# Articulated partial finger prosthesis

## Who it is for and why
- People who have lost an index finger at the middle joint and still have the root of the finger.
- They need a finger that bends, then stays bent while they pinch or grip. Cosmetic fingers give way or get in the way.
- Clinics fit it from a cast of the stump.

## Use
- The wearer sets the finger with the other hand or against a table. There is nothing to charge.
- Bending takes no more than 5 N at the fingertip.
- Freeing it for straightening loads the stump with no more than 10 N of straight pull, which is all it can be relied on to hold.

## Targets
- Bend of at least 75° from straight, which can be held at least every 20°.
- Strong pinch: 70 N on the pad of the fingertip.
- Rated load: 160 N, square on the pad, in any held position, with no slip and no lasting bend.
- Bend axis to fingertip: 40 to 55 mm.
- From the bend axis outward: no more than 16 mm across.
- Mass: no more than 50 g.

## Fits to
- A stump that varies with each wearer. Reference wearer: about 20 mm across at its middle, 29 mm at its root, 35 mm covered.

## Environment and care
- Worn all day, with sweat, hand washing and kitchen dirt.
- The joint can be rinsed under a tap.
- The pad grips smooth objects. The gripping surface and whatever touches the skin can be renewed without replacing the finger.
- Skin-safe materials against the stump.

## Volume and cost
- 300 a year.
- A premium product: strength and fit come before cost, but tooling must suit the small number.
- Processes and suppliers are open.

## Design

**A hand's force through a finger's width**

I start with the load. The pad lies 37 mm from the bend axis, measured square to the push, so 160 N × 37.1 mm = 5.9 N m at the hinge. That has to be held inside 16 mm, less a soft cover. This leaves a metal section of about 11.4 × 12 mm.

A friction hinge is the simplest answer. Two faces at 4 mm mean radius and a friction of 0.3 need 5.9 / (2 × 0.3 × 0.004) = 2.5 kN of clamping. Worse, friction holds equally both ways, so bending the finger would also take 160 N. The brief allows 5 N, so the lock must hold one way only: a ratchet.

**Teeth on a 5.9 mm radius**

The fixed half of the joint is a 5.8 mm thick tongue with notches in its rim. The moving half is a fork that carries a sliding locking pin. The load acts on a notch flank at an arm of about 5.4 mm: 5.9 / 0.0054 = 1.1 kN. The pin bears over 5.1 mm of width and about 0.5 mm of flank, so the pressure is 1100 / (5.1 × 0.5) = 430 MPa. I estimate some 900 MPa at the tooth's root, still to be tested. Titanium grade 5 yields at 830 MPa, so the toothed insert is stainless steel 420 at 50 HRC, which yields near 1360.

Each notch takes nearly 12° of the rim. Steps of 12° would leave pointed teeth; 17° leaves about 5° of land. Six notches give 0 to 85°. The roots are drilled 0.7 mm holes, so no sharp corner sits where the tooth is pulled.

The fork turns on a hardened axis screw with a 4 mm journal in one cheek and a 2.5 mm one in the other. The hinge carries about 970 N. Half of that on the small journal is 485 / (2.47 × 2.65) = 74 MPa. The screw seats in the tongue, so tightening it cannot pinch the cheeks.

**Letting go on purpose only**

A release button needs its own opening and can be pressed by whatever the hand grips. I make the whole tip the handle instead. It slides 1.6 mm on a nearly square stem of the fork, and a cross pin draws the locking pin back.

Fixing the locking pin rigidly to the tip would save a slot. But the pin lifts 0.76 mm at each tooth, so every click would push the tip out. I give the pin 0.9 mm of lost motion, and it clicks alone.

A square load on the pad also pulls the tip outward, because the fingertip leans 35° toward the palm: 160 × sin 35° = 92 N. So the flank is hooked by 5°, which draws the pin in with 1100 × sin 5° = 96 N. That margin is thin, and friction adds to it. The lock therefore runs dry; only the pivot journals are greased.

The spring is 0.6 mm stainless wire with six active coils at 4.4 mm mean diameter: 73,000 × 0.6⁴ / (8 × 4.4³ × 6) = 2.3 N/mm. It is compressed 2.3 mm at rest and 3.8 mm at the end of the pull, which gives 5.3 and 8.8 N.

Fork and tip body are titanium grade 5, milled and anodised against galling. I expect 500 to 700 MPa at the mouth of the pin's guide, to be tested. That rules out softer titanium. At 300 a year, milling from bar needs no tool of its own. The locking pin is turned, milled, hardened and ground.

**Getting 7 N m into a nylon shell**

Only the shell and its lining need to follow the stump, so the digit stays a stock item. The socket is laser sintered in PA12, because a mould for each wearer would make one piece.

With the finger straight, the moment where the digit enters the socket is 131 N × 45.0 mm + 92 N × 13.4 mm = 7.1 N m. A 5.8 mm square tenon, 7.5 mm long and set straight into the nylon, would press it with 6 × 7130 / (5.8 × 7.5²) = 131 MPa. PA12 yields at well under half of that. So the tenon goes into a steel mount with two tabs, bedded in epoxy between the socket's walls. The resin runs through the tabs' holes and into undercut keys.

An 8-32 screw clamps the insert's two shoulders onto the mount's mouth. At an arm of 3.86 mm one shoulder takes 7130 / 3.86 = 1.85 kN on 3.9 mm², or 475 MPa. That would crush 316, so the mount is 17-4PH, milled and aged to H900, with 1170 MPa.

**Skin, grip and water**

The liner is silicone, cast in a mould printed along with the socket. Its pad springs into a window in the socket and two ribs key into the opposite wall, so it comes out for renewal without glue. The fingertip is moulded TPU, glued over a titanium core. A compression-moulded silicone cover stretches over it and gives the grip. Water leaves the lock through a cross hole, gutters and the open ends of the travel slots.

**Putting it together**

Spring and locking pin drop into the fork. The insert goes between the cheeks and presses the pin back, and the axis screw follows with thread lock. The tip body slides on. Two bought pins go in from the side: a coiled dowel in the stem to limit the pull, and the solid cross pin. Fingertip and cover follow.

The mount is bonded into the socket with its mouth wiped bare. Once the resin has cured, the digit is plugged in, and the mounting screw is driven from inside at 1.4 N m. The liner goes in last. For cleaning, the cover peels off and both pins drive out; with the axis screw removed, the lock comes apart. There are no cables.

**Check against the brief**

- Bend and steps: met, 85° in 17° steps, against 75° and 20°.
- Axis to fingertip: met, about 48 mm of the 40 to 55 mm asked.
- Width: met without the catch, 14.4 mm over the cover as moulded and at most 14.9 mm once it is stretched on. The catch has to stay inside the 16 mm too, to be checked once it is drawn.
- Mass: estimated at 40 to 45 g without the strap and the catch, which leaves 5 to 10 g for both; to be weighed with them.
- 160 N rated load: missed at the stump, as the pinch below shows; the rest is to be tested. Tooth root, nose of the locking pin and guide mouth are the places to watch. So is the nylon round the mount's bed: its stress has yet to be worked out, and may ask for thicker walls. Above about 100 N the insert's palm-side shoulder starts to lift off its seat; in a 70 N pinch it stays shut. At 160 N the screw carries 1.94 kN on 9.0 mm², or 215 MPa, and A4-80 yields at 600. A pull along the finger, unlike a square push, is held only with the help of friction in the lock, so grease or soap left in it can let the tip go. A catch on the back of the finger must block the tip's slide until the other hand lifts it, and hold 160 N without friction; letting go then takes two moves. It has to bear before the cross pin draws on the locking pin, which leaves it 0.1 mm unless the pin's slot is lengthened.
- 70 N pinch: missed at the stump, to be tested in the lock. The lock is sized for it, but near 55° of bend a square push on the pad points straight off the stump, with 70 N against the 10 N that holds in a straight pull. Only the socket's tilt, which jams it on the stump, can hold the rest. The rated load asks more than twice that. The socket needs a strap to the wrist for the remaining 160 − 10 = 150 N, fastened at its sides: at its back, 16 mm off the level of the bend axis, the strap would add 150 N × 16 mm = 2.4 N m to the tilt. Its path over the knuckle, which has to keep it tight both straight and bent, and its pressure on the skin have to be worked out, like that of the tilted socket, and the strap is one more thing to put on.
- Bending force: estimated at 3 N on the nail; to be tested.
- Release pull: 8.8 N from the spring, of the 10 N allowed. Friction adds to it, so it has to be tried on each wearer; above 10 N the spring must be softer.
- Reference stump: met, with about 20 mm inside the liner at its middle, 29 mm at its mouth and at least 35 mm covered.
- Rinsing: drains are there; to be tested. The 420 steel pits in salt, so the finger must stay out of sea water and be rinsed and dried after sweat. Worn all day, it stays salty for hours: unless they pass a sweat test, insert, locking pin and axis screw need a more salt-proof steel of the same strength.
- Grip and skin safety: silicone on both faces; to be tested.
- Renewal of cover and liner: met, neither is glued. The strap touches the skin too, so it must come off the socket for renewal.
- Cost: not costed. Only the fingertip and the cover need lasting moulds.

One miss in length stays open. Liner floor, mount and shank put the bend 20.6 mm past the end of the stump. For a loss exactly at the middle joint, the finger is that much too long and bends too far out. That is the loss in the brief, so either the hinge must move back beside the stump, or the clinics must say whether the extra length will do.

The model that follows has neither the strap nor the catch yet. I won't release the finger for wear until both are in it and it has held 160 N on the pad at every step.

design.py (build123d, millimetres) builds the pieces and their assembly, and ends with product, the parts list, where each made piece names the folder of its shop programs. Its other words: bodies: what moves as one, the first standing still; joins: how the copies of a body hold; joints: a tree, each at 0 in the pose drawn; after: joints that move first; holds_by: the pair that keeps a setting, or hand, or load; stops: copies that meet at the end of a range; followers: pushed along until they touch; springs: their two ends; order: each copy with the way it comes from, and how far; show: about six seconds of the product at work; stands: false if it is held, hung or bolted down; mounted: what a wall, door or bench holds; in_place: wound, tied or threaded where it sits; carries: the load of its use; yearly: how many are made in a year; spec: the ratings, loads, sizes and flows of such a product; tools: tool points with their payload.

FILE: design.py
"""Ratcheting partial finger prosthesis on a printed socket.

Sizes are taken from the hinge axis: x runs out along each link, +y is the palm side, +z the thumb side.
"""
import functools
import math

from build123d import *


HEIGHT = 17.2
FLEXED = 68

# Section shared by fork and tip body
DEPTH = 11.4
WIDTH = 12
EDGE_R = 2
SEAM_X = 7.2
SEAM_BREAK = 0.15
LEAD_IN = 0.3

# Fork
SLOT = 5.9
FLOOR_X = 6  # floor of the slot; the stop past straight bears on it
BRACE_X, BRACE_Y = 5.2, 4.2  # the floor's palm edge stands up from cheek to cheek: it backs the mouth of the pin's guide and meets the heel
PIVOT_D, FAR_PIVOT_D, PIVOT_PLAY = 4, 2.5, 0.03  # reamed in line through both cheeks
HEAD_SEAT_D = 6.3
HEAD_SEAT_DEPTH = 0.5
STEM_END_X = 23
STEM_ROOT_R = 0.3
SLIDE_PLAY = 0.06
WAIST, WAIST_WIDTH = (11, 21.2), 7
BACK_WAIST, BACK_WAIST_Y = (13, WAIST[1]), -2.5
GUTTER_X, GUTTER_Y, GUTTER_WIDTH = 8.6, -4, 4  # along both back corners of the stem, from the room at its end to the open travel slots
RINSE_X, RINSE_D = 18.5, 3  # across the spring's pocket

# Ratchet insert
TONGUE = 5.8
BACK_Y = -5.5
SHANK_DEPTH = 8.4
BOX_X, BOX_FLOOR_X = -8.2, -16  # mouth and floor of the mount's box
FOOT_GAP = 0.3  # the foot stays clear of that floor, so that the shoulders seat on the mouth
SHANK_X, FOOT_X = BOX_X, BOX_FLOOR_X + FOOT_GAP  # shoulders and foot; between these the shank is a square tenon
TENON, TENON_R, TENON_ROOT_R = TONGUE, 1.5, 0.5
TENON_STOCK = 0.08  # its corners are milled while all four sides still have this much to be ground
FOOT_STOCK, FOOT_BREAK = 0.8, 0.2  # the foot is faced off past the chamfers of the outline
CORNER_R = 0.8
CLICKS, CLICK_ANGLE = 6, 17
# The pin meets the teeth on the palm side of the link's axis. So the flank can hook the pin by 5 degrees and still lean 15 degrees from the radius,
# which thickens the tooth and presses its root shut: 1090 N at the rated load give 900 MPa (von Mises) against a yield of 1360.
TOOTH_R, FLANK_AT, HOOK = 5.9, 20, 5
FLANK, NOTCH_ANGLE = 0.6, 55  # from the tooth's tip to the middle of the root; between flank and ramp
ROOT_D, ROOT_RELIEF = 0.7, 0.03
OVERRUN = 2  # degrees past the last click, so that the pin drops in before the heel stops the fork
BACK_OVERRUN = 1  # degrees past straight, so that the first notch carries the load and not the stop
HEEL = (4.3, 5.7)  # from and to, across the brace of the fork
CUTTER_R = 2.1  # inside corners left by a 4 mm end mill
FULL_FLEX = (CLICKS - 1) * CLICK_ANGLE + OVERRUN
SHANK_Y = BACK_Y + SHANK_DEPTH / 2

# Axis screw: it seats in the tongue, and the cheeks turn on its two journals
HEAD_D = 6
HEAD_HEIGHT = 1.2
HEAD_CHAMFER = 0.45
HEAD_GAP = 0.15
KEY_AF = 2  # hexagon socket, ISO 4762 key size 2
KEY_MOUTH_D = 2.5
KEY_DEPTH, KEY_DRILL_DEPTH = 1.8, 2.2
AXIS_THREAD_D, AXIS_PITCH = 3, 0.35  # ISO 261 M3 x 0.35
RELIEF_D, RELIEF_WIDTH = 2.5, 0.9
PILOT_DEPTH, PILOT_BREAK = 1.2, 0.15  # the large journal enters the tongue so far
SET_BACK = 0.1  # of the thread's end in the tongue and of the screw's end in the far cheek
JOURNAL_D, FAR_JOURNAL_D = PIVOT_D - PIVOT_PLAY, FAR_PIVOT_D - PIVOT_PLAY
SCREW_END_Z, THREAD_END_Z, SHOULDER_Z = SET_BACK - WIDTH / 2, SET_BACK - TONGUE / 2, TONGUE / 2 - PILOT_DEPTH
HEAD_UNDER_Z = WIDTH / 2 - HEAD_SEAT_DEPTH + HEAD_GAP
HEAD_TOP_Z = HEAD_UNDER_Z + HEAD_HEIGHT
# (radius, z) from the far end to the head
AXIS_SCREW = [(FAR_JOURNAL_D / 2 - LEAD_IN, SCREW_END_Z), (FAR_JOURNAL_D / 2, SCREW_END_Z + LEAD_IN), (FAR_JOURNAL_D / 2, THREAD_END_Z),
              (AXIS_THREAD_D / 2, THREAD_END_Z + (AXIS_THREAD_D - FAR_JOURNAL_D) / 2), (AXIS_THREAD_D / 2, SHOULDER_Z - RELIEF_WIDTH),
              (RELIEF_D / 2, SHOULDER_Z - RELIEF_WIDTH), (RELIEF_D / 2, SHOULDER_Z), (JOURNAL_D / 2 - PILOT_BREAK, SHOULDER_Z),
              (JOURNAL_D / 2, SHOULDER_Z + PILOT_BREAK), (JOURNAL_D / 2, HEAD_UNDER_Z), (HEAD_D / 2, HEAD_UNDER_Z),
              (HEAD_D / 2, HEAD_TOP_Z - HEAD_CHAMFER), (HEAD_D / 2 - HEAD_CHAMFER, HEAD_TOP_Z)]

# Lock. The pin runs in the fork alone and clicks without moving the tip; a cross pin in its slot draws it back when the tip is pulled.
# The lock runs dry, hard steel on anodised titanium: a click takes about 3 N on the nail, and the ramps lift the pin up to a friction of 0.5.
# The hook alone holds the pin in against a square load on the pad; a pull along the link needs a friction of 0.13, and dry faces have 0.3.
PIN_Y = 1
PIN_BORE_D, PIN_PLAY, PIN_LEAD_IN = 5.5, 0.03, 0.15
PIN_D = PIN_BORE_D - PIN_PLAY
NOSE_X, BACKLASH = 4.7, 0.02  # the spring wedges the nose between ramp and flank, which takes the backlash up
NOSE_LEAD = (0.35, 0.25)  # along and across; it leads the nose in from the stop past straight
PIN_STEP_X, NOSE_ROOT_R, PIN_END_X = 6.5, 0.8, 14.2
REAMED_END_X = 16.2
REAM_STOCK = 0.2  # the drill goes under size
SPRING_POCKET_D = PIN_BORE_D - REAM_STOCK
DRAIN_D = 2.5  # from the spring's pocket; a rod through it pushes spring and pin out
SPRING_D, SPRING_WIRE, SPRING_COILS = 5, 0.6, 6
SPRING_FITTED, SPRING_FREE = 8, 10.3
SPRING_SEAT_X = PIN_END_X + SPRING_FITTED
STROKE = 1.6
SEAM_RESERVE = 0.2  # slots and pocket run on, so that the seam shuts first
DOWEL_D = 1.5  # travel dowel, ISO 8750 1.5 x 12; it is 1.7 across until its drilled hole closes it
DOWEL_X, DOWEL_Y = 11.4, -2.9  # under the cover, at the far end of the travel slot
DOWEL_PLAY = 0.4
CROSS_D = 2  # solid cross pin, ISO 2338 2 m6 x 12, driven into a reamed hole; the cover lies over both its ends
CROSS_X, CROSS_Y = 11.8, 0.5  # under the cover, and off the locking pin's axis, so that this goes in one way round only
CROSS_PLAY = 0.3  # across, in the locking pin's slot; the nose squares itself in its notch
CROSS_GAP, LOST_MOTION = 0.1, 0.9  # behind and before the cross pin: the notch sets the depth of the nose, also as it wears
PIN_SLOT = (CROSS_X - LOST_MOTION + CROSS_PLAY / 2, CROSS_X + CROSS_GAP - CROSS_PLAY / 2)  # centres of its two ends
STEM_SLOT, STEM_SLOT_WIDTH = (CROSS_X - SEAM_RESERVE, CROSS_X + STROKE + SEAM_RESERVE), 2.6  # the cross pin passes free

# Tip body
SLEEVE_WALL = 1
STEM_Y = 0.2  # stem and pocket lie toward the palm: the pin loads the stem's palm side, and the stem the sleeve's back
POCKET_R = 2.2
POCKET_END_X = STEM_END_X + SEAM_RESERVE
HOLLOW_D, HOLLOW_END_X = 8, 24.9  # lightens the root of the core
TRAVEL_SLOT = (DOWEL_X - STROKE + DOWEL_PLAY / 2, DOWEL_X + SEAM_RESERVE)  # centres of its two ends
MOUTH_CHAMFER = 0.4
BEND_X, BEND = 27, 35
CORE_LENGTH, CORE_DEPTH, CORE_WIDTH = 15.5, 4.5, 4
GLUE_HOLE_D, GLUE_HOLES = 2.2, (6.4, 9.8, 13.2)
BOND = 0.05  # glue line under the fingertip

# Fingertip, along its own axis: (x, y of the middle, lean of the section, depth, width, corner radius)
FINGERTIP = [(-3, 0, 0, 11.1, 11.7, 2), (3, -0.2, 0, 10.7, 11.5, 2.3), (9, -0.9, 0, 10.1, 11.1, 3.3), (16.1, -1.5, 0, 9.2, 10.5, 4.1)]
FINGERTIP_END = 4.1

# Grip cover, rows as for the fingertip
COVER_MOUTH_X = 10.5
COVER = [(COVER_MOUTH_X, 0, 0, 13.8, 14.4, 3.2), (22, -0.4, 1, 14.1, 14.4, 3.2), (27.6, 0.2, 16, 13.7, 14.3, 3.4),
         (33, 2.7, 30, 13, 14, 4.2), (37.5, 5.6, BEND, 12.5, 13.6, 5), (41.7, 8.3, BEND, 11.5, 12.9, 5.3)]
COVER_END = 5.5
COVER_LIP_R = 0.3
COVER_GRIP = 0.5  # moulded this much smaller than the sleeve that it is stretched over
NAIL_AT, NAIL_FACING = (41.4, 7.6), -21  # the nail is drawn out from this point of the middle plane, in this direction
NAIL_LENGTH, NAIL_WIDTH, NAIL_R = 7.6, 9, 3.4
NAIL_HEIGHT, NAIL_EDGE_R = 0.5, 0.8

# Socket: (x, y of the back, y of the palm side, half width, wall at back and palm, wall at the sides); the walls thicken round the mount
SOCKET = [(-65, -16.4, 21.4, 18, 1.5, 1.5), (-61, -16.3, 20.6, 17.6, 1.5, 1.5), (-55, -15.8, 18.7, 16.5, 1.5, 1.5), (-49, -14.3, 15.5, 14.1, 1.5, 1.5),
          (-41, -14.1, 13.1, 12.9, 1.9, 1.7), (-32, -14.1, 12, 12.6, 3, 2.1), (-24, -13.6, 10.6, 11.9, 3.9, 2.3), (-19, -12.1, 9.3, 10.8, 3.9, 2.4),
          (-15.5, -10.3, 7.7, 9.5, 3.9, 2.4), (-13.2, -8.2, 5.6, 7.3, 3.9, 2.4), (-11.4, -5.2, 2.6, 4.1, 3.9, 2.4)]
FULLNESS = 2.4  # 2 would be an ellipse
BRIM = [(-62.5, -19), (-57.2, -12), (-56, -5), (-57, 4), (-57, 11), (-54.2, 18), (-50, 24)]  # trim line, seen along z
BRIM_R = 0.5
COLLAR_X, COLLAR_DEPTH, COLLAR_WIDTH = -6.9, 10.8, 11.2
COLLAR_R = 0.5
COLLAR_PLAY = 0.3  # the mount takes both twist and bending
COLLAR_BLEND = 0.8
SCALLOP_X, SCALLOP_D = -9.9, 6.6
# Window: (z, x toward the brim, x toward the collar, y of the back, y of the palm side, corner radii at these two x)
WINDOW = [(4, -49.6, -21.4, -7, 3.1, 2, 4.2), (17, -49.6, -17.9, -15.7, 10.1, 5.4, 9.6)]
WINDOW_R = 0.6

# Liner
LINER_WALL, LINER_FLOOR = 1, 2.2  # the floor pads the end of the stump, and lies flat on mount and screw head
STUMP_R = 3.5
LINER_RIM = 2.2
RIM_SUNK, RIM_R = 0.1, 0.6
PAD_SUNK, PAD_GAP, PAD_R = 0.6, 0.3, 0.6
RIBS_X, RIB_LENGTH, RIB_WIDTH, RIB_R = (-26, -32), 14, 3, 1.2  # they key into the socket's far side, opposite the pad

# Mount: a square plate with two perforated tabs, and a closed box that takes the insert's tenon.
# The screw clamps the insert's two shoulders on the box's mouth, and this seat carries the bending; the walls take shear and twist.
MOUNT_SIDE, MOUNT_R = 11.4, 1.5
MOUNT_T, PLATE_T, PLATE_ROOT_R = 2.4, 0.8, 1.1  # the box's floor, and the plate round the box
BOX_SIDE = 8.8  # its mouth stops on a ledge in the collar
BOX_LEAD_IN = 0.6  # it clears the root of the tenon
TENON_PLAY, BOX_R = 0.03, 1.1  # thread lock fills the play; a tap on the loosened screw drives the tenon out
MOUNT_BACK_X = BOX_FLOOR_X - MOUNT_T
# The tabs are milled standing on a haunch, so that their pull meets no bend: 170 MPa at the rated load. The socket is printed to fit them.
# Corners of one tab, with y from the mount's middle: outer face from the box over the knee to the end, inner face back to the plate
TAB = [(-13.2, BOX_SIDE / 2), (-18, 9.1), (-28.4, 10.4), (-28.4, 9.6), (MOUNT_BACK_X, 7.4)]
TAB_KNEE_R = 5
TAB_WIDTH, TAB_END_R, TAB_HOLE_D = 5.4, 2, 1.4
TAB_HOLES = (-22.4, -24.6, -26.8)

# Bed: epoxy bonds box, plate and tabs, runs through the tabs' holes and sets in undercut keys of the socket. The countersink stays uncovered.
BED_PLAY = 0.15  # round box, plate and tabs
BED_KEYS = [(-20.5, -23.5, 10), (-25.5, -28.5, 10)]  # (from x, to x, width)
KEY_WALL, RIB_WALL = 1.7, 1.2  # of the socket behind the keys and behind the liner's ribs
ROOM_CHAMFER = 0.9  # round the end of the liner's room

# Mounting screw: ASME B18.6.3 flat head, 8-32 UNC x 3/8, cross recess No. 2; tightened to 1.4 N m, which gives 1.2 to 1.7 kN
MOUNT_THREAD_D, MOUNT_PITCH = 4.166, 0.794
MOUNT_SCREW_LENGTH = 9.5
MOUNT_HEAD_D, SINK_ANGLE = 7.9, 82
MOUNT_HOLE_D = 4.4
MOUNT_TAP_DEPTH, MOUNT_DRILL_DEPTH, MOUNT_DRILL_D = 8.1, 11.9, 3.4
FREE_D, FREE_DEPTH = 4.2, 2.1  # the thread starts so deep in the tenon, so that the screw has a length to stretch
SINK_SLOPE = math.tan(math.radians(SINK_ANGLE / 2))
MOUNT_HEAD_HEIGHT = (MOUNT_HEAD_D - MOUNT_THREAD_D) / 2 / SINK_SLOPE

DRILL_POINT = 0.3  # length of a 118 degree point, in diameters
TIP = Location((BEND_X, 0, 0), (0, 0, BEND))
MITRE_PLANE = Plane((BEND_X, 0, 0), x_dir=(0, 0, 1), z_dir=Vector(1, 0).rotate(Axis.Z, BEND / 2))


def polar(radius, angle, aside=0.0):
    """The point at that radius and angle, moved aside at right angles toward greater angles."""
    return Vector(radius, aside).rotate(Axis.Z, angle)


def on_tip(along, aside=0.0):
    """A point along the fingertip's axis, aside toward the palm."""
    return Vector(BEND_X, 0) + polar(along, BEND, aside)


def first_notch():
    """The middle of the first notch's root, and the points inside it where flank and ramp end."""
    radius = ROOT_D / 2 - ROOT_RELIEF
    root = polar(TOOTH_R, FLANK_AT) + polar(-FLANK, HOOK, radius)
    return root, root + polar(0, HOOK, -radius), root + polar(0, HOOK + NOTCH_ANGLE, radius)


def along_x(profile, y=0.0):
    """A round body about an axis parallel to x, from its (x, radius) corners."""
    with BuildPart() as body:
        with BuildSketch(Plane((0, y, 0))):
            Polygon((profile[0][0], 0), *profile, *([(profile[-1][0], 0)] if profile[-1][1] else []), align=None)
        revolve(axis=Axis((0, y, 0), (1, 0, 0)))
    return body.part


def smooth(rows, count):
    """Rows at even steps on curves that pass through the given rows and never overshoot them."""
    steps = [math.hypot(b[0] - a[0], b[1] - a[1], (b[3] - a[3]) * 0.7) for a, b in zip(rows, rows[1:])]
    rates = [[(v - u) / h for u, v in zip(a, b)] for a, b, h in zip(rows, rows[1:], steps)]
    slopes = [rates[0], *([2 * p * q / (p + q) if p * q > 0 else 0 for p, q in zip(a, b)] for a, b in zip(rates, rates[1:])), rates[-1]]
    out = []
    for i in range(count):
        s, k = i * sum(steps) / (count - 1), 0
        while k < len(steps) - 1 and s > steps[k]:
            s, k = s - steps[k], k + 1
        t, h = s / steps[k], steps[k]
        out.append([(1 + 2 * t) * (1 - t) ** 2 * a + t * (1 - t) ** 2 * h * p + t * t * (3 - 2 * t) * b + t * t * (t - 1) * h * q
                    for a, b, p, q in zip(rows[k], rows[k + 1], slopes[k], slopes[k + 1])])
    return out


def finger_form(rows, end, count):
    """A loft through rounded rectangles, closed by a dome that is `end` long."""
    x, y, lean, depth, width, radius = rows[-1]
    dome = []
    for size in (0.95, 0.85, 0.7, 0.5, 0.3, 0.12):
        reach = polar(end * math.sqrt(1 - size ** 2), lean)
        dome.append((x + reach.X, y + reach.Y, lean, depth * size, width * size, radius * size))
    with BuildPart() as form:
        for x, y, lean, depth, width, radius in smooth(rows + dome, count):
            with BuildSketch(Plane((x, y, 0), x_dir=polar(1, lean + 90), z_dir=polar(1, lean))):
                RectangleRounded(depth, width, radius)
        loft()
    return form.part


@functools.cache
def socket_form(walls=0, inset=0.0, end_x=SOCKET[-1][0]):
    """The socket's skin, or the form that lies so many walls and a further inset inside it, up to end_x."""
    fine = smooth(SOCKET, 120)
    rows = []
    for before, row, after in zip([fine[0], *fine], fine, [*fine[1:], fine[-1]]):
        back, palm, side = ((walls * row[wall] + inset) * math.hypot(1, (after[i] - before[i]) / (after[0] - before[0])) for i, wall in ((1, 4), (2, 4), (3, 5)))
        rows.append((row[0], row[1] + back, row[2] - palm, row[3] - side))
    rows = [row for row in rows if row[0] < end_x + 0.01]
    rows[-1] = (end_x, *rows[-1][1:])
    turns = [math.radians(-90 + 15 * k) for k in range(24)]
    reach = [(abs(math.cos(t)) ** FULLNESS + abs(math.sin(t)) ** FULLNESS) ** (-1 / FULLNESS) for t in turns]
    with BuildPart() as form:
        for x, back, palm, side in smooth(rows, 18):
            points = [((back + palm) / 2 + (palm - back) / 2 * r * math.cos(t), side * r * math.sin(t)) for t, r in zip(turns, reach)]
            with BuildSketch(Plane.YZ.offset(x)):
                add(Face(Wire([Edge.make_spline([Vector(p) for p in points], periodic=True, parameters=list(range(25)))])))
        loft()
    return form.part


def behind_brim(offset=0.0):
    """All that lies on the hand's side of the trim line, moved toward the hand by offset."""
    with BuildPart() as block:
        with BuildSketch():
            with BuildLine():
                trim = Spline([(x - offset, y) for x, y in BRIM])
                Polyline(trim @ 1, (BRIM[-1][0] - offset, 40), (-110, 40), (-110, -40), (BRIM[0][0] - offset, -40), trim @ 0)
            make_face()
        extrude(amount=40, both=True)
    return block.part


def window_form(inset=0.0):
    """The window's opening; it widens outward so that its walls stand square to the skin."""
    with BuildPart() as form:
        for z, x0, x1, y0, y1, r0, r1 in WINDOW:
            with BuildSketch(Plane.XY.offset(z)) as outline:
                with Locations(((x0 + x1) / 2, (y0 + y1) / 2)):
                    Rectangle(x1 - x0 - 2 * inset, y1 - y0 - 2 * inset)
                fillet(outline.vertices().group_by(Axis.X)[0], r0 - inset)
                fillet(outline.vertices().group_by(Axis.X)[-1], r1 - inset)
        loft(ruled=True)
    return form.part


def slot_along_x(ends, y, width):
    """An oblong hole seen along z, from the centres of its two ends."""
    with BuildSketch() as slot:
        with Locations((sum(ends) / 2, y)):
            SlotCenterToCenter(ends[1] - ends[0], width)
    return slot.sketch


def mount_outline(mouth_x=BOX_X):
    """Box and tabs seen along z; y is taken from the mount's middle."""
    half = [(mouth_x, BOX_SIDE / 2), *TAB]
    with BuildSketch() as outline:
        Polygon(*half, *[(x, -y) for x, y in reversed(half)], align=None)
        for (x, y), radius in ((TAB[0], CUTTER_R), (TAB[1], TAB_KNEE_R), (TAB[-1], CUTTER_R)):
            fillet([outline.vertices().sort_by_distance((x, side * y))[0] for side in (-1, 1)], radius)
    return outline.sketch


def box_outline(grow=0.0, mouth_x=BOX_X):
    """Box and plate seen along z, as for mount_outline."""
    plate_x = MOUNT_BACK_X + PLATE_T + grow
    half = [(mouth_x, BOX_SIDE / 2 + grow), (plate_x, BOX_SIDE / 2 + grow), (plate_x, MOUNT_SIDE / 2 + grow), (MOUNT_BACK_X, MOUNT_SIDE / 2 + grow)]
    with BuildSketch() as outline:
        Polygon(*half, *[(x, -y) for x, y in reversed(half)], align=None)
        fillet([outline.vertices().sort_by_distance((plate_x, side * half[1][1]))[0] for side in (-1, 1)], PLATE_ROOT_R)
    return outline.sketch


def box_pocket():
    """The section of the pocket that takes the tenon."""
    with BuildSketch() as section:
        RectangleRounded(TENON + TENON_PLAY, TONGUE + TENON_PLAY, BOX_R)
    return section.sketch


@functools.cache
def room_form():
    # The room for the liner; it ends on the back of the mount
    with BuildPart() as room:
        add(socket_form(1, end_x=MOUNT_BACK_X))
        chamfer(room.faces().sort_by(Axis.X)[-1].edges(), ROOM_CHAMFER)
    return room.part


@functools.cache
def bed_form():
    # The room for the mount and its epoxy
    with BuildPart() as keys:
        for x0, x1, width in BED_KEYS:
            with BuildSketch(Plane.XZ):
                with Locations(((x0 + x1) / 2, 0)):
                    RectangleRounded(x0 - x1, width, BRIM_R)
        extrude(amount=20, both=True)
        add(socket_form(inset=KEY_WALL, end_x=BOX_FLOOR_X), mode=Mode.INTERSECT)
    with BuildPart() as bed:
        with BuildSketch(Plane((0, SHANK_Y, 0))):
            add(box_outline(BED_PLAY))
        extrude(amount=BOX_SIDE / 2 + BED_PLAY, both=True)
        with BuildSketch(Plane.YZ.offset(MOUNT_BACK_X + PLATE_T + BED_PLAY)):
            with Locations((SHANK_Y, 0)):
                RectangleRounded(MOUNT_SIDE + 2 * BED_PLAY, MOUNT_SIDE + 2 * BED_PLAY, MOUNT_R + BED_PLAY)
        extrude(amount=-6)
        # Grooves for the tabs, running out toward the brim
        with BuildSketch(Plane((0, SHANK_Y, 0))) as grooves:
            half = [(x, y + BED_PLAY) for x, y in (*TAB[:3], (BRIM[0][0], TAB[2][1]))]
            Polygon(*half, *[(x, -y) for x, y in reversed(half)], align=None)
            fillet(grooves.vertices().group_by(Axis.X)[-2], TAB_KNEE_R)
        extrude(amount=TAB_WIDTH / 2 + BED_PLAY, both=True)
        add(keys.part)
    return bed.part


def ribs_form():
    # The liner's ribs and their grooves in the socket
    with BuildPart() as ribs:
        with BuildSketch():
            with Locations([(x, SHANK_Y) for x in RIBS_X]):
                RectangleRounded(RIB_WIDTH, RIB_LENGTH, RIB_R)
        extrude(amount=-20)
        add(socket_form(inset=RIB_WALL, end_x=BOX_FLOOR_X), mode=Mode.INTERSECT)
    return ribs.part


def make_socket():
    with BuildPart() as socket:
        add(socket_form())
        add(behind_brim(), mode=Mode.SUBTRACT)
        add(room_form(), mode=Mode.SUBTRACT)
        fillet(socket.edges().sort_by(SortBy.LENGTH)[-1], BRIM_R)
        # Window on the thumb side; the far side is plain
        add(window_form(), mode=Mode.SUBTRACT)
        skin = socket.faces().sort_by(SortBy.AREA)[-1]
        fillet([e for e in skin.edges() if e.bounding_box().min.Z > WINDOW[0][0]], WINDOW_R)
        # Collar
        with BuildPart(mode=Mode.PRIVATE) as collar:
            with BuildSketch(Plane.YZ.offset(COLLAR_X)):
                with Locations((SHANK_Y, 0)):
                    RectangleRounded(COLLAR_DEPTH, COLLAR_WIDTH, COLLAR_R)
            extrude(amount=BOX_FLOOR_X - COLLAR_X)
            fillet(collar.faces().sort_by(Axis.X)[-1].edges(), COLLAR_R - 0.1)
        add(collar.part)
        skin = socket.faces().sort_by(SortBy.AREA)[-1]
        fillet([e for e in skin.edges() if e.bounding_box().min.X > BOX_FLOOR_X], COLLAR_BLEND)
        # Scallop behind the collar's back
        with BuildPart(mode=Mode.PRIVATE) as scallop:
            with BuildSketch(Plane.XZ.offset(COLLAR_DEPTH / 2 - SHANK_Y)):
                with Locations((SCALLOP_X, 0)):
                    Circle(SCALLOP_D / 2)
            extrude(amount=5)
            fillet(scallop.faces().sort_by(Axis.Y)[-1].edges(), COLLAR_R)
        add(scallop.part, mode=Mode.SUBTRACT)
        # Keyway for the insert's shank
        with BuildSketch(Plane.YZ.offset(COLLAR_X)):
            with Locations((SHANK_Y, 0)):
                Rectangle(SHANK_DEPTH + COLLAR_PLAY, TONGUE + COLLAR_PLAY)
        extrude(amount=BOX_X - COLLAR_X - 1, mode=Mode.SUBTRACT)
        chamfer(socket.faces().sort_by(Axis.X)[-1].inner_wires()[0].edges(), LEAD_IN)
        add(bed_form(), mode=Mode.SUBTRACT)
        add(ribs_form(), mode=Mode.SUBTRACT)
    return socket.part


def liner_outside():
    """The liner before it is hollowed and trimmed: body, rim, the pad that keys into the window, and the ribs."""
    with BuildPart() as pad:
        add(socket_form(inset=PAD_SUNK, end_x=BOX_FLOOR_X))
        add(window_form(PAD_GAP), mode=Mode.INTERSECT)
        fillet(pad.faces().sort_by(SortBy.AREA)[-1].edges(), PAD_R)
    with BuildPart() as rim:
        add(socket_form(inset=RIM_SUNK, end_x=BOX_FLOOR_X))
        add(behind_brim(), mode=Mode.INTERSECT)
    with BuildPart() as outside:
        add(room_form())
        add(behind_brim(1), mode=Mode.SUBTRACT)
        add(rim.part)
        add(pad.part)
        add(ribs_form())
    return outside.part


def stump_form():
    # The room for the stump
    with BuildPart() as stump:
        add(socket_form(1, LINER_WALL, MOUNT_BACK_X - LINER_FLOOR))
        fillet(stump.faces().sort_by(Axis.X)[-1].edges(), STUMP_R)
    return stump.part


def make_liner():
    with BuildPart() as liner:
        add(liner_outside())
        add(behind_brim(LINER_RIM), mode=Mode.SUBTRACT)
        add(stump_form(), mode=Mode.SUBTRACT)
        fillet(liner.faces().sort_by(lambda f: f.bounding_box().max.X)[0].edges(), RIM_R)
    return liner.part


def make_mount():
    # It lies wholly inside the socket
    with BuildPart() as mount:
        with BuildSketch(Plane((0, SHANK_Y, 0))):
            add(mount_outline())
        extrude(amount=TAB_WIDTH / 2, both=True)
        with BuildSketch(Plane.XZ):
            with Locations(((TAB[2][0] + COLLAR_X) / 2, 0)):
                RectangleRounded(COLLAR_X - TAB[2][0], TAB_WIDTH, TAB_END_R)
            with Locations((COLLAR_X, 0)):
                Rectangle(MOUNT_SIDE, TAB_WIDTH)
            with Locations([(x, 0) for x in TAB_HOLES]):
                Circle(TAB_HOLE_D / 2, mode=Mode.SUBTRACT)
        extrude(amount=20, both=True, mode=Mode.INTERSECT)
        with BuildSketch(Plane((0, SHANK_Y, 0))):
            add(box_outline())
        extrude(amount=BOX_SIDE / 2, both=True)
        with BuildSketch(Plane.YZ.offset(MOUNT_BACK_X)):
            with Locations((SHANK_Y, 0)):
                RectangleRounded(MOUNT_SIDE, MOUNT_SIDE, MOUNT_R)
        extrude(amount=PLATE_T)
        # Pocket for the tenon
        with BuildSketch(Plane.YZ.offset(BOX_FLOOR_X)):
            with Locations((SHANK_Y, 0)):
                add(box_pocket())
        extrude(amount=BOX_X - BOX_FLOOR_X, mode=Mode.SUBTRACT)
        chamfer(mount.faces().sort_by(Axis.X)[-1].inner_wires()[0].edges(), BOX_LEAD_IN)
        with Locations(Plane((MOUNT_BACK_X, SHANK_Y, 0), z_dir=(-1, 0, 0))):
            CounterSinkHole(MOUNT_HOLE_D / 2, MOUNT_HEAD_D / 2, MOUNT_T, SINK_ANGLE)
    return mount.part


def make_bedding_resin():
    # Bought as a paste; a plug in the shape of the liner's room presses it flush
    with BuildPart() as bedding:
        add(bed_form())
        add(behind_brim(-8), mode=Mode.SUBTRACT)
        add(room_form(), mode=Mode.SUBTRACT)
        with Locations(((MOUNT_BACK_X + BOX_X) / 2, SHANK_Y, 0)):
            Box(BOX_X - MOUNT_BACK_X, BOX_SIDE, BOX_SIDE, mode=Mode.SUBTRACT)
        add(make_mount(), mode=Mode.SUBTRACT)
    return bedding.part


def make_mounting_screw():
    """Bought. The top of the head lies at x = 0."""
    with BuildPart() as screw:
        add(along_x([(0, MOUNT_HEAD_D / 2), (MOUNT_HEAD_HEIGHT, MOUNT_THREAD_D / 2),
                     (MOUNT_SCREW_LENGTH - 0.5, MOUNT_THREAD_D / 2), (MOUNT_SCREW_LENGTH, MOUNT_THREAD_D / 2 - 0.5)]))
        for plane in (Plane.XY, Plane.XZ):
            with BuildSketch(plane):
                Polygon((0, -2.2), (2, -0.8), (2, 0.8), (0, 2.2), align=None)
            extrude(amount=0.4, both=True, mode=Mode.SUBTRACT)
    return screw.part


def insert_outline():
    """The ratchet insert before its tenon and its notches are cut."""
    palm_y, foot_x = BACK_Y + SHANK_DEPTH, FOOT_X - FOOT_STOCK
    # End face and heel lie where the fork's floor and brace stand at the two ends of its swing.
    end = polar(FLOOR_X, -BACK_OVERRUN)
    corner = Vector(end.X + (BACK_Y - end.Y) * math.tan(math.radians(BACK_OVERRUN)), BACK_Y)
    heel, heel_edge = (polar(BRACE_X, FULL_FLEX, aside) for aside in HEEL)
    # The rim begins on the tangent from the end face, and ends where the cutter that rolls over the heel meets it.
    centre = TOOTH_R + CUTTER_R
    rim_start = math.degrees(math.acos(TOOTH_R / FLOOR_X)) - BACK_OVERRUN
    rim_end = math.degrees(math.atan2(heel.Y, heel.X) - math.acos((centre ** 2 + heel.length ** 2 - CUTTER_R ** 2) / (2 * centre * heel.length)))
    with BuildSketch() as outline:
        with BuildLine():
            Polyline(heel, heel_edge, (heel_edge.X, palm_y), (foot_x, palm_y), (foot_x, BACK_Y), corner, end, polar(TOOTH_R, rim_start))
            CenterArc((0, 0), TOOTH_R, rim_start, rim_end - rim_start)
            RadiusArc(polar(TOOTH_R, rim_end), heel, CUTTER_R)
        make_face()
        fillet(outline.vertices().sort_by_distance((heel_edge.X, palm_y))[0], CUTTER_R)
        fillet(outline.vertices().sort_by_distance(corner)[0], CORNER_R)
        fillet(outline.vertices().sort_by_distance(heel_edge)[0], CORNER_R / 2)
    return outline.sketch


def tenon_section():
    """The tenon as it is milled, before its sides are ground."""
    with BuildSketch() as section:
        RectangleRounded(TENON + 2 * TENON_STOCK, TONGUE + 2 * TENON_STOCK, TENON_R)
    return section.sketch


def make_ratchet_insert():
    root, flank_end, ramp_end = first_notch()
    with BuildSketch() as notch:
        Polygon(flank_end, flank_end + polar(4, HOOK), ramp_end + polar(4, HOOK + NOTCH_ANGLE), ramp_end, align=None)
        with Locations(root):
            Circle(ROOT_D / 2)
    with BuildPart() as round_tenon:
        with BuildSketch(Plane.YZ.offset(SHANK_X).shift_origin((SHANK_X, SHANK_Y, 0))):
            Rectangle(2 * SHANK_DEPTH, 2 * SHANK_DEPTH)
        extrude(amount=FOOT_X - SHANK_X - 2 * FOOT_STOCK)
        with BuildPart(mode=Mode.SUBTRACT) as tenon:
            with BuildSketch(Plane.YZ.offset(FOOT_X).shift_origin((FOOT_X, SHANK_Y, 0))):
                add(tenon_section())
            extrude(amount=-FOOT_X)
            chamfer(tenon.faces().sort_by(Axis.X)[0].edges(), FOOT_BREAK)
        fillet(round_tenon.faces().sort_by(Axis.X)[-1].inner_wires()[0].edges(), TENON_ROOT_R)
    with BuildPart() as insert:
        extrude(insert_outline(), TONGUE / 2, both=True)
        # Pilot and thread for the axis screw
        with Locations((0, 0, TONGUE / 2)):
            Hole(PIVOT_D / 2, PILOT_DEPTH)
        far, _, near = insert.faces().filter_by(Plane.XY).sort_by(Axis.Z)
        chamfer(far.edges() + near.edges(), LEAD_IN)
        Hole(AXIS_THREAD_D / 2)
        # Tenon
        add(round_tenon.part, mode=Mode.SUBTRACT)
        with BuildSketch(Plane.YZ.offset(SHANK_X - TENON_ROOT_R).shift_origin((SHANK_X - TENON_ROOT_R, SHANK_Y, 0))):
            Rectangle(SHANK_DEPTH, 2 * TONGUE)
            Rectangle(TENON, 2 * TONGUE, mode=Mode.SUBTRACT)
        extrude(amount=FOOT_X, mode=Mode.SUBTRACT)
        # Notches
        with BuildSketch():
            with PolarLocations(0, CLICKS, angular_range=CLICKS * CLICK_ANGLE):
                add(notch.sketch)
        extrude(amount=TONGUE, both=True, mode=Mode.SUBTRACT)
        # 8-32 UNC for the mounting screw
        free, tapped, drilled = (FOOT_X + depth for depth in (FREE_DEPTH, MOUNT_TAP_DEPTH, MOUNT_DRILL_DEPTH))
        add(along_x([(FOOT_X, FREE_D / 2), (free, FREE_D / 2), (free, MOUNT_THREAD_D / 2), (tapped, MOUNT_THREAD_D / 2), (tapped, MOUNT_DRILL_D / 2),
                     (drilled, MOUNT_DRILL_D / 2), (drilled + DRILL_POINT * MOUNT_DRILL_D, 0)], SHANK_Y), mode=Mode.SUBTRACT)
    return insert.part


def pocket_section(play=0.0):
    """The section of the tip body's pocket; with play, that of the fork's stem."""
    with BuildSketch() as section:
        with Locations((STEM_Y, 0)):
            RectangleRounded(DEPTH - 2 * SLEEVE_WALL - play, WIDTH - 2 * SLEEVE_WALL - play, POCKET_R + play)
    return section.sketch


def back_waist():
    """The hollow in the back of the fork's stem, seen along z."""
    with BuildSketch() as hollow:
        with Locations((sum(BACK_WAIST) / 2, BACK_WAIST_Y)):
            RectangleRounded(BACK_WAIST[1] - BACK_WAIST[0], DEPTH, CUTTER_R, align=(Align.CENTER, Align.MAX))
    return hollow.sketch


def make_fork():
    with BuildPart() as fork:
        with BuildSketch():
            Circle(DEPTH / 2)
            Rectangle(SEAM_X, DEPTH, align=(Align.MIN, Align.CENTER))
        extrude(amount=WIDTH / 2, both=True)
        fillet(fork.faces().filter_by(Plane.XY).edges().filter_by(lambda e: e.center().X < SEAM_X - 0.01), EDGE_R)
        chamfer(fork.faces().sort_by(Axis.X)[-1].edges(), SEAM_BREAK)
        # Stem
        with BuildSketch(Plane.YZ.offset(SEAM_X)):
            add(pocket_section(SLIDE_PLAY))
        extrude(amount=STEM_END_X - SEAM_X)
        shoulder = fork.faces().filter_by(Plane.YZ).sort_by(Axis.X)[0]
        fillet(shoulder.inner_wires()[0].edges(), STEM_ROOT_R)
        chamfer(fork.faces().sort_by(Axis.X)[-1].edges(), MOUTH_CHAMFER)
        with Locations((BRACE_X, 0, 0)):
            Box(2 * DEPTH, 2 * DEPTH, SLOT, align=(Align.MAX, Align.CENTER, Align.CENTER), mode=Mode.SUBTRACT)
        with BuildSketch(Plane.YZ.offset(BRACE_X)):
            with Locations((BRACE_Y, 0)):
                RectangleRounded(2 * DEPTH, SLOT, CUTTER_R, align=(Align.MAX, Align.CENTER))
        extrude(amount=FLOOR_X - BRACE_X, mode=Mode.SUBTRACT)
        with Locations((0, 0, WIDTH / 2)):
            CounterBoreHole(PIVOT_D / 2, HEAD_SEAT_D / 2, HEAD_SEAT_DEPTH, WIDTH / 2)
            Hole(FAR_PIVOT_D / 2)
        with Locations((0, 0, WIDTH / 2 - HEAD_SEAT_DEPTH)):
            CounterSinkHole(PIVOT_D / 2, PIVOT_D / 2 + LEAD_IN, 1, 90)
        with Locations((DOWEL_X, DOWEL_Y, 0)):
            Hole(DOWEL_D / 2)
        extrude(slot_along_x(STEM_SLOT, CROSS_Y, STEM_SLOT_WIDTH), WIDTH, both=True, mode=Mode.SUBTRACT)
        # Waist, gutters and rinsing hole: water that gets into the lock runs out at the travel slots
        for side in (-1, 1):
            with BuildSketch(Plane.XY.offset(side * WAIST_WIDTH / 2)):
                with Locations((sum(WAIST) / 2, 0)):
                    Rectangle(WAIST[1] - WAIST[0], DEPTH)
                add(slot_along_x((GUTTER_X + GUTTER_WIDTH / 2, STEM_END_X), GUTTER_Y, GUTTER_WIDTH))
            extrude(amount=side * WIDTH, mode=Mode.SUBTRACT)
        extrude(back_waist(), WIDTH, both=True, mode=Mode.SUBTRACT)
        with Locations((RINSE_X, PIN_Y, 0)):
            Hole(RINSE_D / 2)
        # Guide for the locking pin and pocket for its spring
        bore, pocket = PIN_BORE_D / 2, SPRING_POCKET_D / 2
        add(along_x([(FLOOR_X, bore + PIN_LEAD_IN), (FLOOR_X + PIN_LEAD_IN, bore), (REAMED_END_X, bore), (REAMED_END_X, pocket), (SPRING_SEAT_X, pocket),
                     (SPRING_SEAT_X, DRAIN_D / 2), (STEM_END_X, DRAIN_D / 2)], PIN_Y), mode=Mode.SUBTRACT)
    return fork.part


def make_axis_screw():
    with BuildPart() as screw:
        with BuildSketch(Plane.XZ):
            Polygon((0, SCREW_END_Z), *AXIS_SCREW, (0, HEAD_TOP_Z), align=None)
        revolve(axis=Axis.Z)
        with BuildSketch(Plane.XZ):
            bottom = HEAD_TOP_Z - KEY_DRILL_DEPTH
            Polygon((0, HEAD_TOP_Z), (0, bottom - DRILL_POINT * KEY_AF), (KEY_AF / 2, bottom), (KEY_AF / 2, HEAD_TOP_Z - (KEY_MOUTH_D - KEY_AF) / 2),
                    (KEY_MOUTH_D / 2, HEAD_TOP_Z), align=None)
        revolve(axis=Axis.Z, mode=Mode.SUBTRACT)
        with BuildSketch(Plane.XY.offset(HEAD_TOP_Z)):
            RegularPolygon(KEY_AF / 2 + 0.01, 6, major_radius=False)
        extrude(amount=-KEY_DEPTH, mode=Mode.SUBTRACT)
    return screw.part


def tip_outline(grow=0.0):
    """Sleeve and core seen along z; the sleeve ends on the mitre of the bend."""
    lean = DEPTH / 2 * math.tan(math.radians(BEND / 2))
    with BuildSketch() as outline:
        Polygon((SEAM_X, -DEPTH / 2), (BEND_X + lean, -DEPTH / 2), (BEND_X - lean, DEPTH / 2), (SEAM_X, DEPTH / 2), align=None)
        with Locations(on_tip((CORE_LENGTH - CORE_DEPTH) / 2)):
            SlotCenterToCenter(CORE_LENGTH, CORE_DEPTH + 2 * grow, rotation=BEND)
        fillet(outline.vertices().sort_by_distance((BEND_X, 0))[:2], CUTTER_R)
    return outline.sketch


def sleeve_form(less=0.0):
    """The outside of the tip body's sleeve, up to the mitre."""
    with BuildPart() as sleeve:
        with BuildSketch(Plane.YZ.offset(SEAM_X)):
            RectangleRounded(DEPTH - less, WIDTH - less, EDGE_R - less / 2)
        extrude(amount=BEND_X)
        split(bisect_by=MITRE_PLANE, keep=Keep.BOTTOM)
    return sleeve.part


def core_form(grow=0.0):
    # The blade that carries the fingertip
    with BuildPart() as core:
        extrude(tip_outline(grow), CORE_WIDTH / 2 + grow, both=True)
    return core.part


def make_tip_body():
    with BuildPart() as body:
        add(sleeve_form())
        chamfer(body.faces().sort_by(Axis.X)[0].edges(), SEAM_BREAK)
        with BuildPart(mode=Mode.PRIVATE) as core:
            add(core_form())
            split(bisect_by=MITRE_PLANE, keep=Keep.TOP)
        add(core.part)
        with Locations([on_tip(at) for at in GLUE_HOLES]):
            Hole(GLUE_HOLE_D / 2)
        with BuildSketch(Plane.YZ.offset(SEAM_X)):
            add(pocket_section())
        extrude(amount=POCKET_END_X - SEAM_X, mode=Mode.SUBTRACT)
        chamfer(body.faces().sort_by(Axis.X)[0].inner_wires()[0].edges(), MOUTH_CHAMFER)
        extrude(slot_along_x(TRAVEL_SLOT, DOWEL_Y, DOWEL_D + DOWEL_PLAY), WIDTH, both=True, mode=Mode.SUBTRACT)
        # Hole for the cross pin, under the cover
        with Locations((CROSS_X, CROSS_Y, 0)):
            Hole(CROSS_D / 2)
        add(along_x([(POCKET_END_X, HOLLOW_D / 2), (HOLLOW_END_X, HOLLOW_D / 2)]), mode=Mode.SUBTRACT)
    return body.part


def nose_outline():
    """The locking pin seen along z, with room to spare beside it: ramp, land, lead-in, hooked flank and shoulder."""
    _, flank_end, ramp_end = first_notch()
    flank = lambda x: (x, flank_end.Y + BACKLASH + (x - flank_end.X) * math.tan(math.radians(HOOK)))
    ramp = lambda x: (x, ramp_end.Y + (x - ramp_end.X) * math.tan(math.radians(HOOK + NOTCH_ANGLE)))
    lead, palm, back_y = flank(NOSE_X + NOSE_LEAD[0]), ramp(FLOOR_X), PIN_Y - PIN_BORE_D * 0.7
    with BuildSketch() as outline:
        Polygon(palm, ramp(NOSE_X), (NOSE_X, lead[1] + NOSE_LEAD[1]), lead, flank(PIN_STEP_X), (PIN_STEP_X, back_y), (PIN_END_X, back_y), (PIN_END_X, palm[1]), align=None)
        fillet(outline.vertices().sort_by_distance(flank(PIN_STEP_X))[0], NOSE_ROOT_R)
    return outline.sketch


def make_locking_pin():
    # It takes the tooth's load straight into the fork
    with BuildPart() as pin:
        add(along_x([(NOSE_X, PIN_D / 2), (PIN_END_X - LEAD_IN, PIN_D / 2), (PIN_END_X, PIN_D / 2 - LEAD_IN)], PIN_Y))
        extrude(nose_outline(), PIN_D, both=True, mode=Mode.INTERSECT)
        extrude(slot_along_x(PIN_SLOT, CROSS_Y, CROSS_D + CROSS_PLAY), PIN_D, both=True, mode=Mode.SUBTRACT)
    return pin.part


def make_spring():
    # Compression spring behind the locking pin, at its fitted length
    with BuildPart() as spring:
        with BuildSketch():
            Circle(SPRING_D / 2)
            Circle(SPRING_D / 2 - SPRING_WIRE, mode=Mode.SUBTRACT)
        extrude(amount=SPRING_FITTED)
    return spring.part


def plain_pin(diameter):
    with BuildPart() as pin:
        Cylinder(diameter / 2, WIDTH, align=(Align.CENTER, Align.CENTER, Align.MIN))
        chamfer(pin.edges().filter_by(GeomType.CIRCLE), 0.2)
    return pin.part


def make_travel_dowel():
    return plain_pin(DOWEL_D)


def make_cross_pin():
    """Bought."""
    return plain_pin(CROSS_D)


@functools.cache
def fingertip_form():
    """The fingertip's outside along its own axis, from the mitre on."""
    with BuildPart() as form:
        add(finger_form(FINGERTIP, FINGERTIP_END, 22))
        split(bisect_by=Plane((0, 0, 0), z_dir=polar(1, -BEND / 2)), keep=Keep.TOP)
    return form.part


def make_fingertip():
    # Glued over the core, under the grip cover
    with BuildPart() as tip:
        add(fingertip_form())
        with Locations(TIP.inverse()):
            add(core_form(BOND), mode=Mode.SUBTRACT)
    return tip.part


def cover_outside():
    with BuildPart() as nail:
        with BuildSketch(Plane(NAIL_AT, x_dir=(0, 0, 1), z_dir=polar(1, NAIL_FACING))):
            RectangleRounded(NAIL_WIDTH, NAIL_LENGTH, NAIL_R)
        extrude(amount=DEPTH)
        raised = [(x, y, lean, depth + 2 * NAIL_HEIGHT, width + 2 * NAIL_HEIGHT, radius + NAIL_HEIGHT) for x, y, lean, depth, width, radius in COVER]
        add(finger_form(raised, COVER_END + NAIL_HEIGHT, 30), mode=Mode.INTERSECT)
        walls = nail.faces().filter_by(GeomType.BSPLINE, reverse=True)
        fillet(walls.edges().filter_by(GeomType.BSPLINE), NAIL_EDGE_R)
    with BuildPart() as cover:
        add(finger_form(COVER, COVER_END, 30))
        fillet(cover.faces().sort_by(Axis.X)[0].edges(), COVER_LIP_R)
        add(nail.part)
    return cover.part

def cover_inside():
    """The sleeve and the fingertip, which the cover is stretched over."""
    with BuildPart() as inside:
        add(sleeve_form(COVER_GRIP))
        with Locations(TIP):
            add(fingertip_form())
    return inside.part


def make_grip_cover():
    with BuildPart() as cover:
        add(cover_outside())
        add(cover_inside(), mode=Mode.SUBTRACT)
    return cover.part


LINK = Location((0, 0, HEIGHT))
BASE = Location((0, 0, HEIGHT), (0, 0, -FLEXED))

if __name__ == "__main__":
    assembly = Compound(children=[
        BASE * make_socket(),  # Socket-1
        BASE * make_liner(),  # Liner-1
        BASE * make_mount(),  # Mount-1
        BASE * make_bedding_resin(),  # Bedding resin-1
        BASE * Location((MOUNT_BACK_X, SHANK_Y, 0)) * make_mounting_screw(),  # Mounting screw, thread lock-1
        BASE * make_ratchet_insert(),  # Ratchet insert-1
        LINK * make_fork(),  # Fork-1
        LINK * make_axis_screw(),  # Axis screw, thread lock-1
        LINK * Location((DOWEL_X, DOWEL_Y, -WIDTH / 2)) * make_travel_dowel(),  # Travel dowel-1
        LINK * Location((PIN_END_X, PIN_Y, 0), (0, 90, 0)) * make_spring(),  # Spring-1
        LINK * make_tip_body(),  # Tip body-1
        LINK * Location((CROSS_X, CROSS_Y, -WIDTH / 2)) * make_cross_pin(),  # Cross pin-1
        LINK * make_locking_pin(),  # Locking pin-1
        LINK * TIP * make_fingertip(),  # Fingertip-1
        LINK * make_grip_cover(),  # Grip cover-1
    ])

AXIS_SCREW_1, MOUNTING_SCREW_1 = "Axis screw, thread lock-1", "Mounting screw, thread lock-1"
OUTWARD, INWARD = list(polar(1, -FLEXED)), list(polar(-1, -FLEXED))  # along the socket
PAD_POINT = list(on_tip(15, 4.3) + Vector(0, 0, HEIGHT))  # where the thumb meets the cover
AXIS_THREAD = {"d": AXIS_THREAD_D, "pitch": AXIS_PITCH}
PINCH, RATED = 70, 160  # newtons on the pad: a strong pinch against the thumb, and 6 N m at the hinge

product = {
    "name": "Ratcheting partial finger prosthesis",
    "yearly": 300,
    "pieces": {
        # Socket and liner are shaped anew for each wearer, round the stock mount; the liner's mould is printed in the same build as its socket.
        "Socket": {"folder": "socket", "material": "PA12", "finish": "#1c1c1e paint"},
        "Liner": {"folder": "liner", "material": "silicone", "finish": "black rubber"},
        # The hardened insert bears on the mount's narrow mouth, so the mount is aged to ASTM A564 type 630, condition H900
        "Mount": {"folder": "mount", "material": "stainless steel 17-4PH", "finish": "stainless steel"},
        "Bedding resin": {"bought": "two-part toughened epoxy paste, medical grade", "material": "resin", "finish": "black plastic", "grams": 0.42},
        "Mounting screw, thread lock": {
            "bought": "8-32 x 3/8 flat head screw, cross recess No. 2, stainless A4-80", "material": "stainless steel 316", "finish": "stainless steel", "grams": 1.1,
            "threads": [{"male": True, "d": MOUNT_THREAD_D, "pitch": MOUNT_PITCH, "from": [MOUNT_HEAD_HEIGHT, 0, 0], "to": [MOUNT_SCREW_LENGTH, 0, 0]}]},
        "Ratchet insert": {"folder": "ratchet_insert", "material": "stainless steel 420", "finish": "#8f8c88 stainless steel",
                           "threads": [{"male": False, "d": MOUNT_THREAD_D, "pitch": MOUNT_PITCH, "from": [FOOT_X + FREE_DEPTH, SHANK_Y, 0], "to": [FOOT_X + MOUNT_TAP_DEPTH, SHANK_Y, 0]},
                                       {"male": False, "from": [0, 0, SHOULDER_Z], "to": [0, 0, -TONGUE / 2], **AXIS_THREAD}]},
        # Fork and tip body are of annealed Ti-6Al-4V bar, ASTM B348 grade 5.
        "Fork": {"folder": "fork", "material": "titanium grade 5", "finish": "titanium"},
        "Tip body": {"folder": "tip_body", "material": "titanium grade 5", "finish": "titanium"},
        "Axis screw, thread lock": {"folder": "axis_screw", "material": "stainless steel 420", "finish": "stainless steel",
                                    "threads": [{"male": True, "from": [0, 0, SHOULDER_Z - RELIEF_WIDTH], "to": [0, 0, THREAD_END_Z], **AXIS_THREAD}]},
        "Travel dowel": {"bought": "coiled spring pin ISO 8750 1.5 x 12, stainless", "material": "stainless steel 304", "finish": "stainless steel", "grams": 0.12},
        "Cross pin": {"bought": "ISO2338 2x12", "material": "stainless steel 303", "finish": "stainless steel"},
        "Spring": {"folder": "spring", "material": "stainless spring steel 301", "finish": "stainless steel"},
        "Locking pin": {"folder": "locking_pin", "material": "stainless steel 420", "finish": "stainless steel"},
        "Fingertip": {"folder": "fingertip", "material": "TPU", "finish": "#2a2a2c plastic"},
        "Grip cover": {"folder": "grip_cover", "material": "silicone", "finish": "black rubber"},
    },
    "bodies": {
        "socket": ["Socket-1", "Liner-1", "Mount-1", "Bedding resin-1", MOUNTING_SCREW_1, "Ratchet insert-1", AXIS_SCREW_1],
        "fork": ["Fork-1", "Travel dowel-1", "Spring-1"],
        "tip": ["Tip body-1", "Cross pin-1", "Fingertip-1", "Grip cover-1"],
        "pin": ["Locking pin-1"],
    },
    # The cover is stretched over the sleeve and hooked round the bend
    "joins": [["Mount-1", "Socket-1", "glue"], ["Bedding resin-1", "Socket-1", "glue"], ["Bedding resin-1", "Mount-1", "glue"], ["Liner-1", "Socket-1", "snap"],
              ["Travel dowel-1", "Fork-1", "press"], ["Cross pin-1", "Tip body-1", "press"],
              ["Fingertip-1", "Tip body-1", "glue"], ["Grip cover-1", "Tip body-1", "press"]],
    "joints": [
        {"name": "flexion", "type": "hinge", "on": "socket", "moves": "fork", "at": [0, 0, HEIGHT], "axis": [0, 0, 1],
         "range": [-FLEXED - BACK_OVERRUN, FULL_FLEX - FLEXED], "after": {"release": STROKE}, "holds_by": ["Locking pin-1", "Ratchet insert-1"]},
        {"name": "release", "type": "slide", "on": "fork", "moves": "tip", "at": [SEAM_X, 0, HEIGHT], "axis": [1, 0, 0], "range": [0, STROKE]},
        {"name": "click", "type": "slide", "on": "tip", "moves": "pin", "at": [CROSS_X, PIN_Y, HEIGHT], "axis": [1, 0, 0], "range": [-CROSS_GAP, LOST_MOTION]},
    ],
    "followers": [{"joint": "click", "between": ["Locking pin-1", "Ratchet insert-1"], "toward": -1}],
    "stops": [
        {"joint": "flexion", "at": -FLEXED - BACK_OVERRUN, "between": ["Fork-1", "Ratchet insert-1"]},
        {"joint": "flexion", "at": FULL_FLEX - FLEXED, "between": ["Fork-1", "Ratchet insert-1"]},
        {"joint": "release", "at": 0, "between": ["Tip body-1", "Fork-1"]},
        {"joint": "release", "at": STROKE, "between": ["Tip body-1", "Travel dowel-1"]},
        {"joint": "click", "at": -CROSS_GAP, "between": ["Locking pin-1", "Cross pin-1"]},
        {"joint": "click", "at": LOST_MOTION, "between": ["Locking pin-1", "Cross pin-1"]},
    ],
    "springs": [{"copy": "Spring-1", "from": ["pin", [PIN_END_X, PIN_Y, HEIGHT]], "to": ["fork", [SPRING_SEAT_X, PIN_Y, HEIGHT]]}],
    "order": [
        {"put": ["Socket-1"]},
        {"put": ["Mount-1"], "from": INWARD, "travel": 55},
        {"put": ["Bedding resin-1"], "in_place": "poured"},  # the socket's waxed potting plug fills the countersink and presses the paste flush
        {"group": "digit", "steps": [
            {"put": ["Fork-1"]},
            {"put": ["Spring-1"], "from": [-1, 0, 0], "travel": 30},
            {"put": ["Locking pin-1"], "from": [-1, 0, 0], "travel": 22},
            {"put": ["Ratchet insert-1"], "from": [-1, 0, 0], "travel": 16},  # its notch presses the pin back and lines up the pin's slot
            {"put": [AXIS_SCREW_1], "from": [0, 0, 1], "travel": 15},
            {"put": ["Tip body-1"], "from": [1, 0, 0], "travel": 20},
            {"put": ["Travel dowel-1", "Cross pin-1"], "from": [0, 0, 1], "travel": 15},  # both drive out again for service
            {"put": ["Fingertip-1"], "from": list(polar(1, BEND)), "travel": 20},
            {"put": ["Grip cover-1"], "from": list(polar(1, BEND / 2)), "travel": 42},
        ]},
        {"put": ["@digit"], "from": OUTWARD, "travel": 12},  # onto bare metal: the box's mouth is wiped through the collar before the paste sets
        {"put": [MOUNTING_SCREW_1], "from": INWARD, "travel": 60},  # once the resin has cured
        {"put": ["Liner-1"], "from": INWARD, "travel": 50},
    ],
    "show": [
        {"move": {"release": STROKE}, "seconds": 0.5},
        {"move": {"flexion": -FLEXED}, "seconds": 1.3},
        {"move": {"release": 0}, "seconds": 0.4},
        *[{"move": {"flexion": click * CLICK_ANGLE - FLEXED}, "seconds": 0.6} for click in range(1, CLICKS)],
        {"move": {"release": STROKE}, "seconds": 0.3},
        {"move": {"flexion": 0}, "seconds": 0.4},
        {"move": {"release": 0}, "seconds": 0.3},
    ],
    # The finger is set by hand and held by its ratchet: it has no drive, supply, board or cable.
    "tools": [{"on": "Grip cover-1", "at": PAD_POINT, "payload_kg": RATED / 10}],
    "carries": [{"on": ["Grip cover-1"], "newtons": PINCH, "way": list(polar(1, BEND - 90))}],
    "stands": False,
    "mounted": ["Liner-1"],  # the stump holds the liner by suction and friction, and the liner holds the socket by its pad and ribs
    "spec": {"grams": 40, "loads": [{"on": "Grip cover-1", "newtons": RATED, "way": list(polar(1, BEND - 90)), "at": PAD_POINT}]},
}
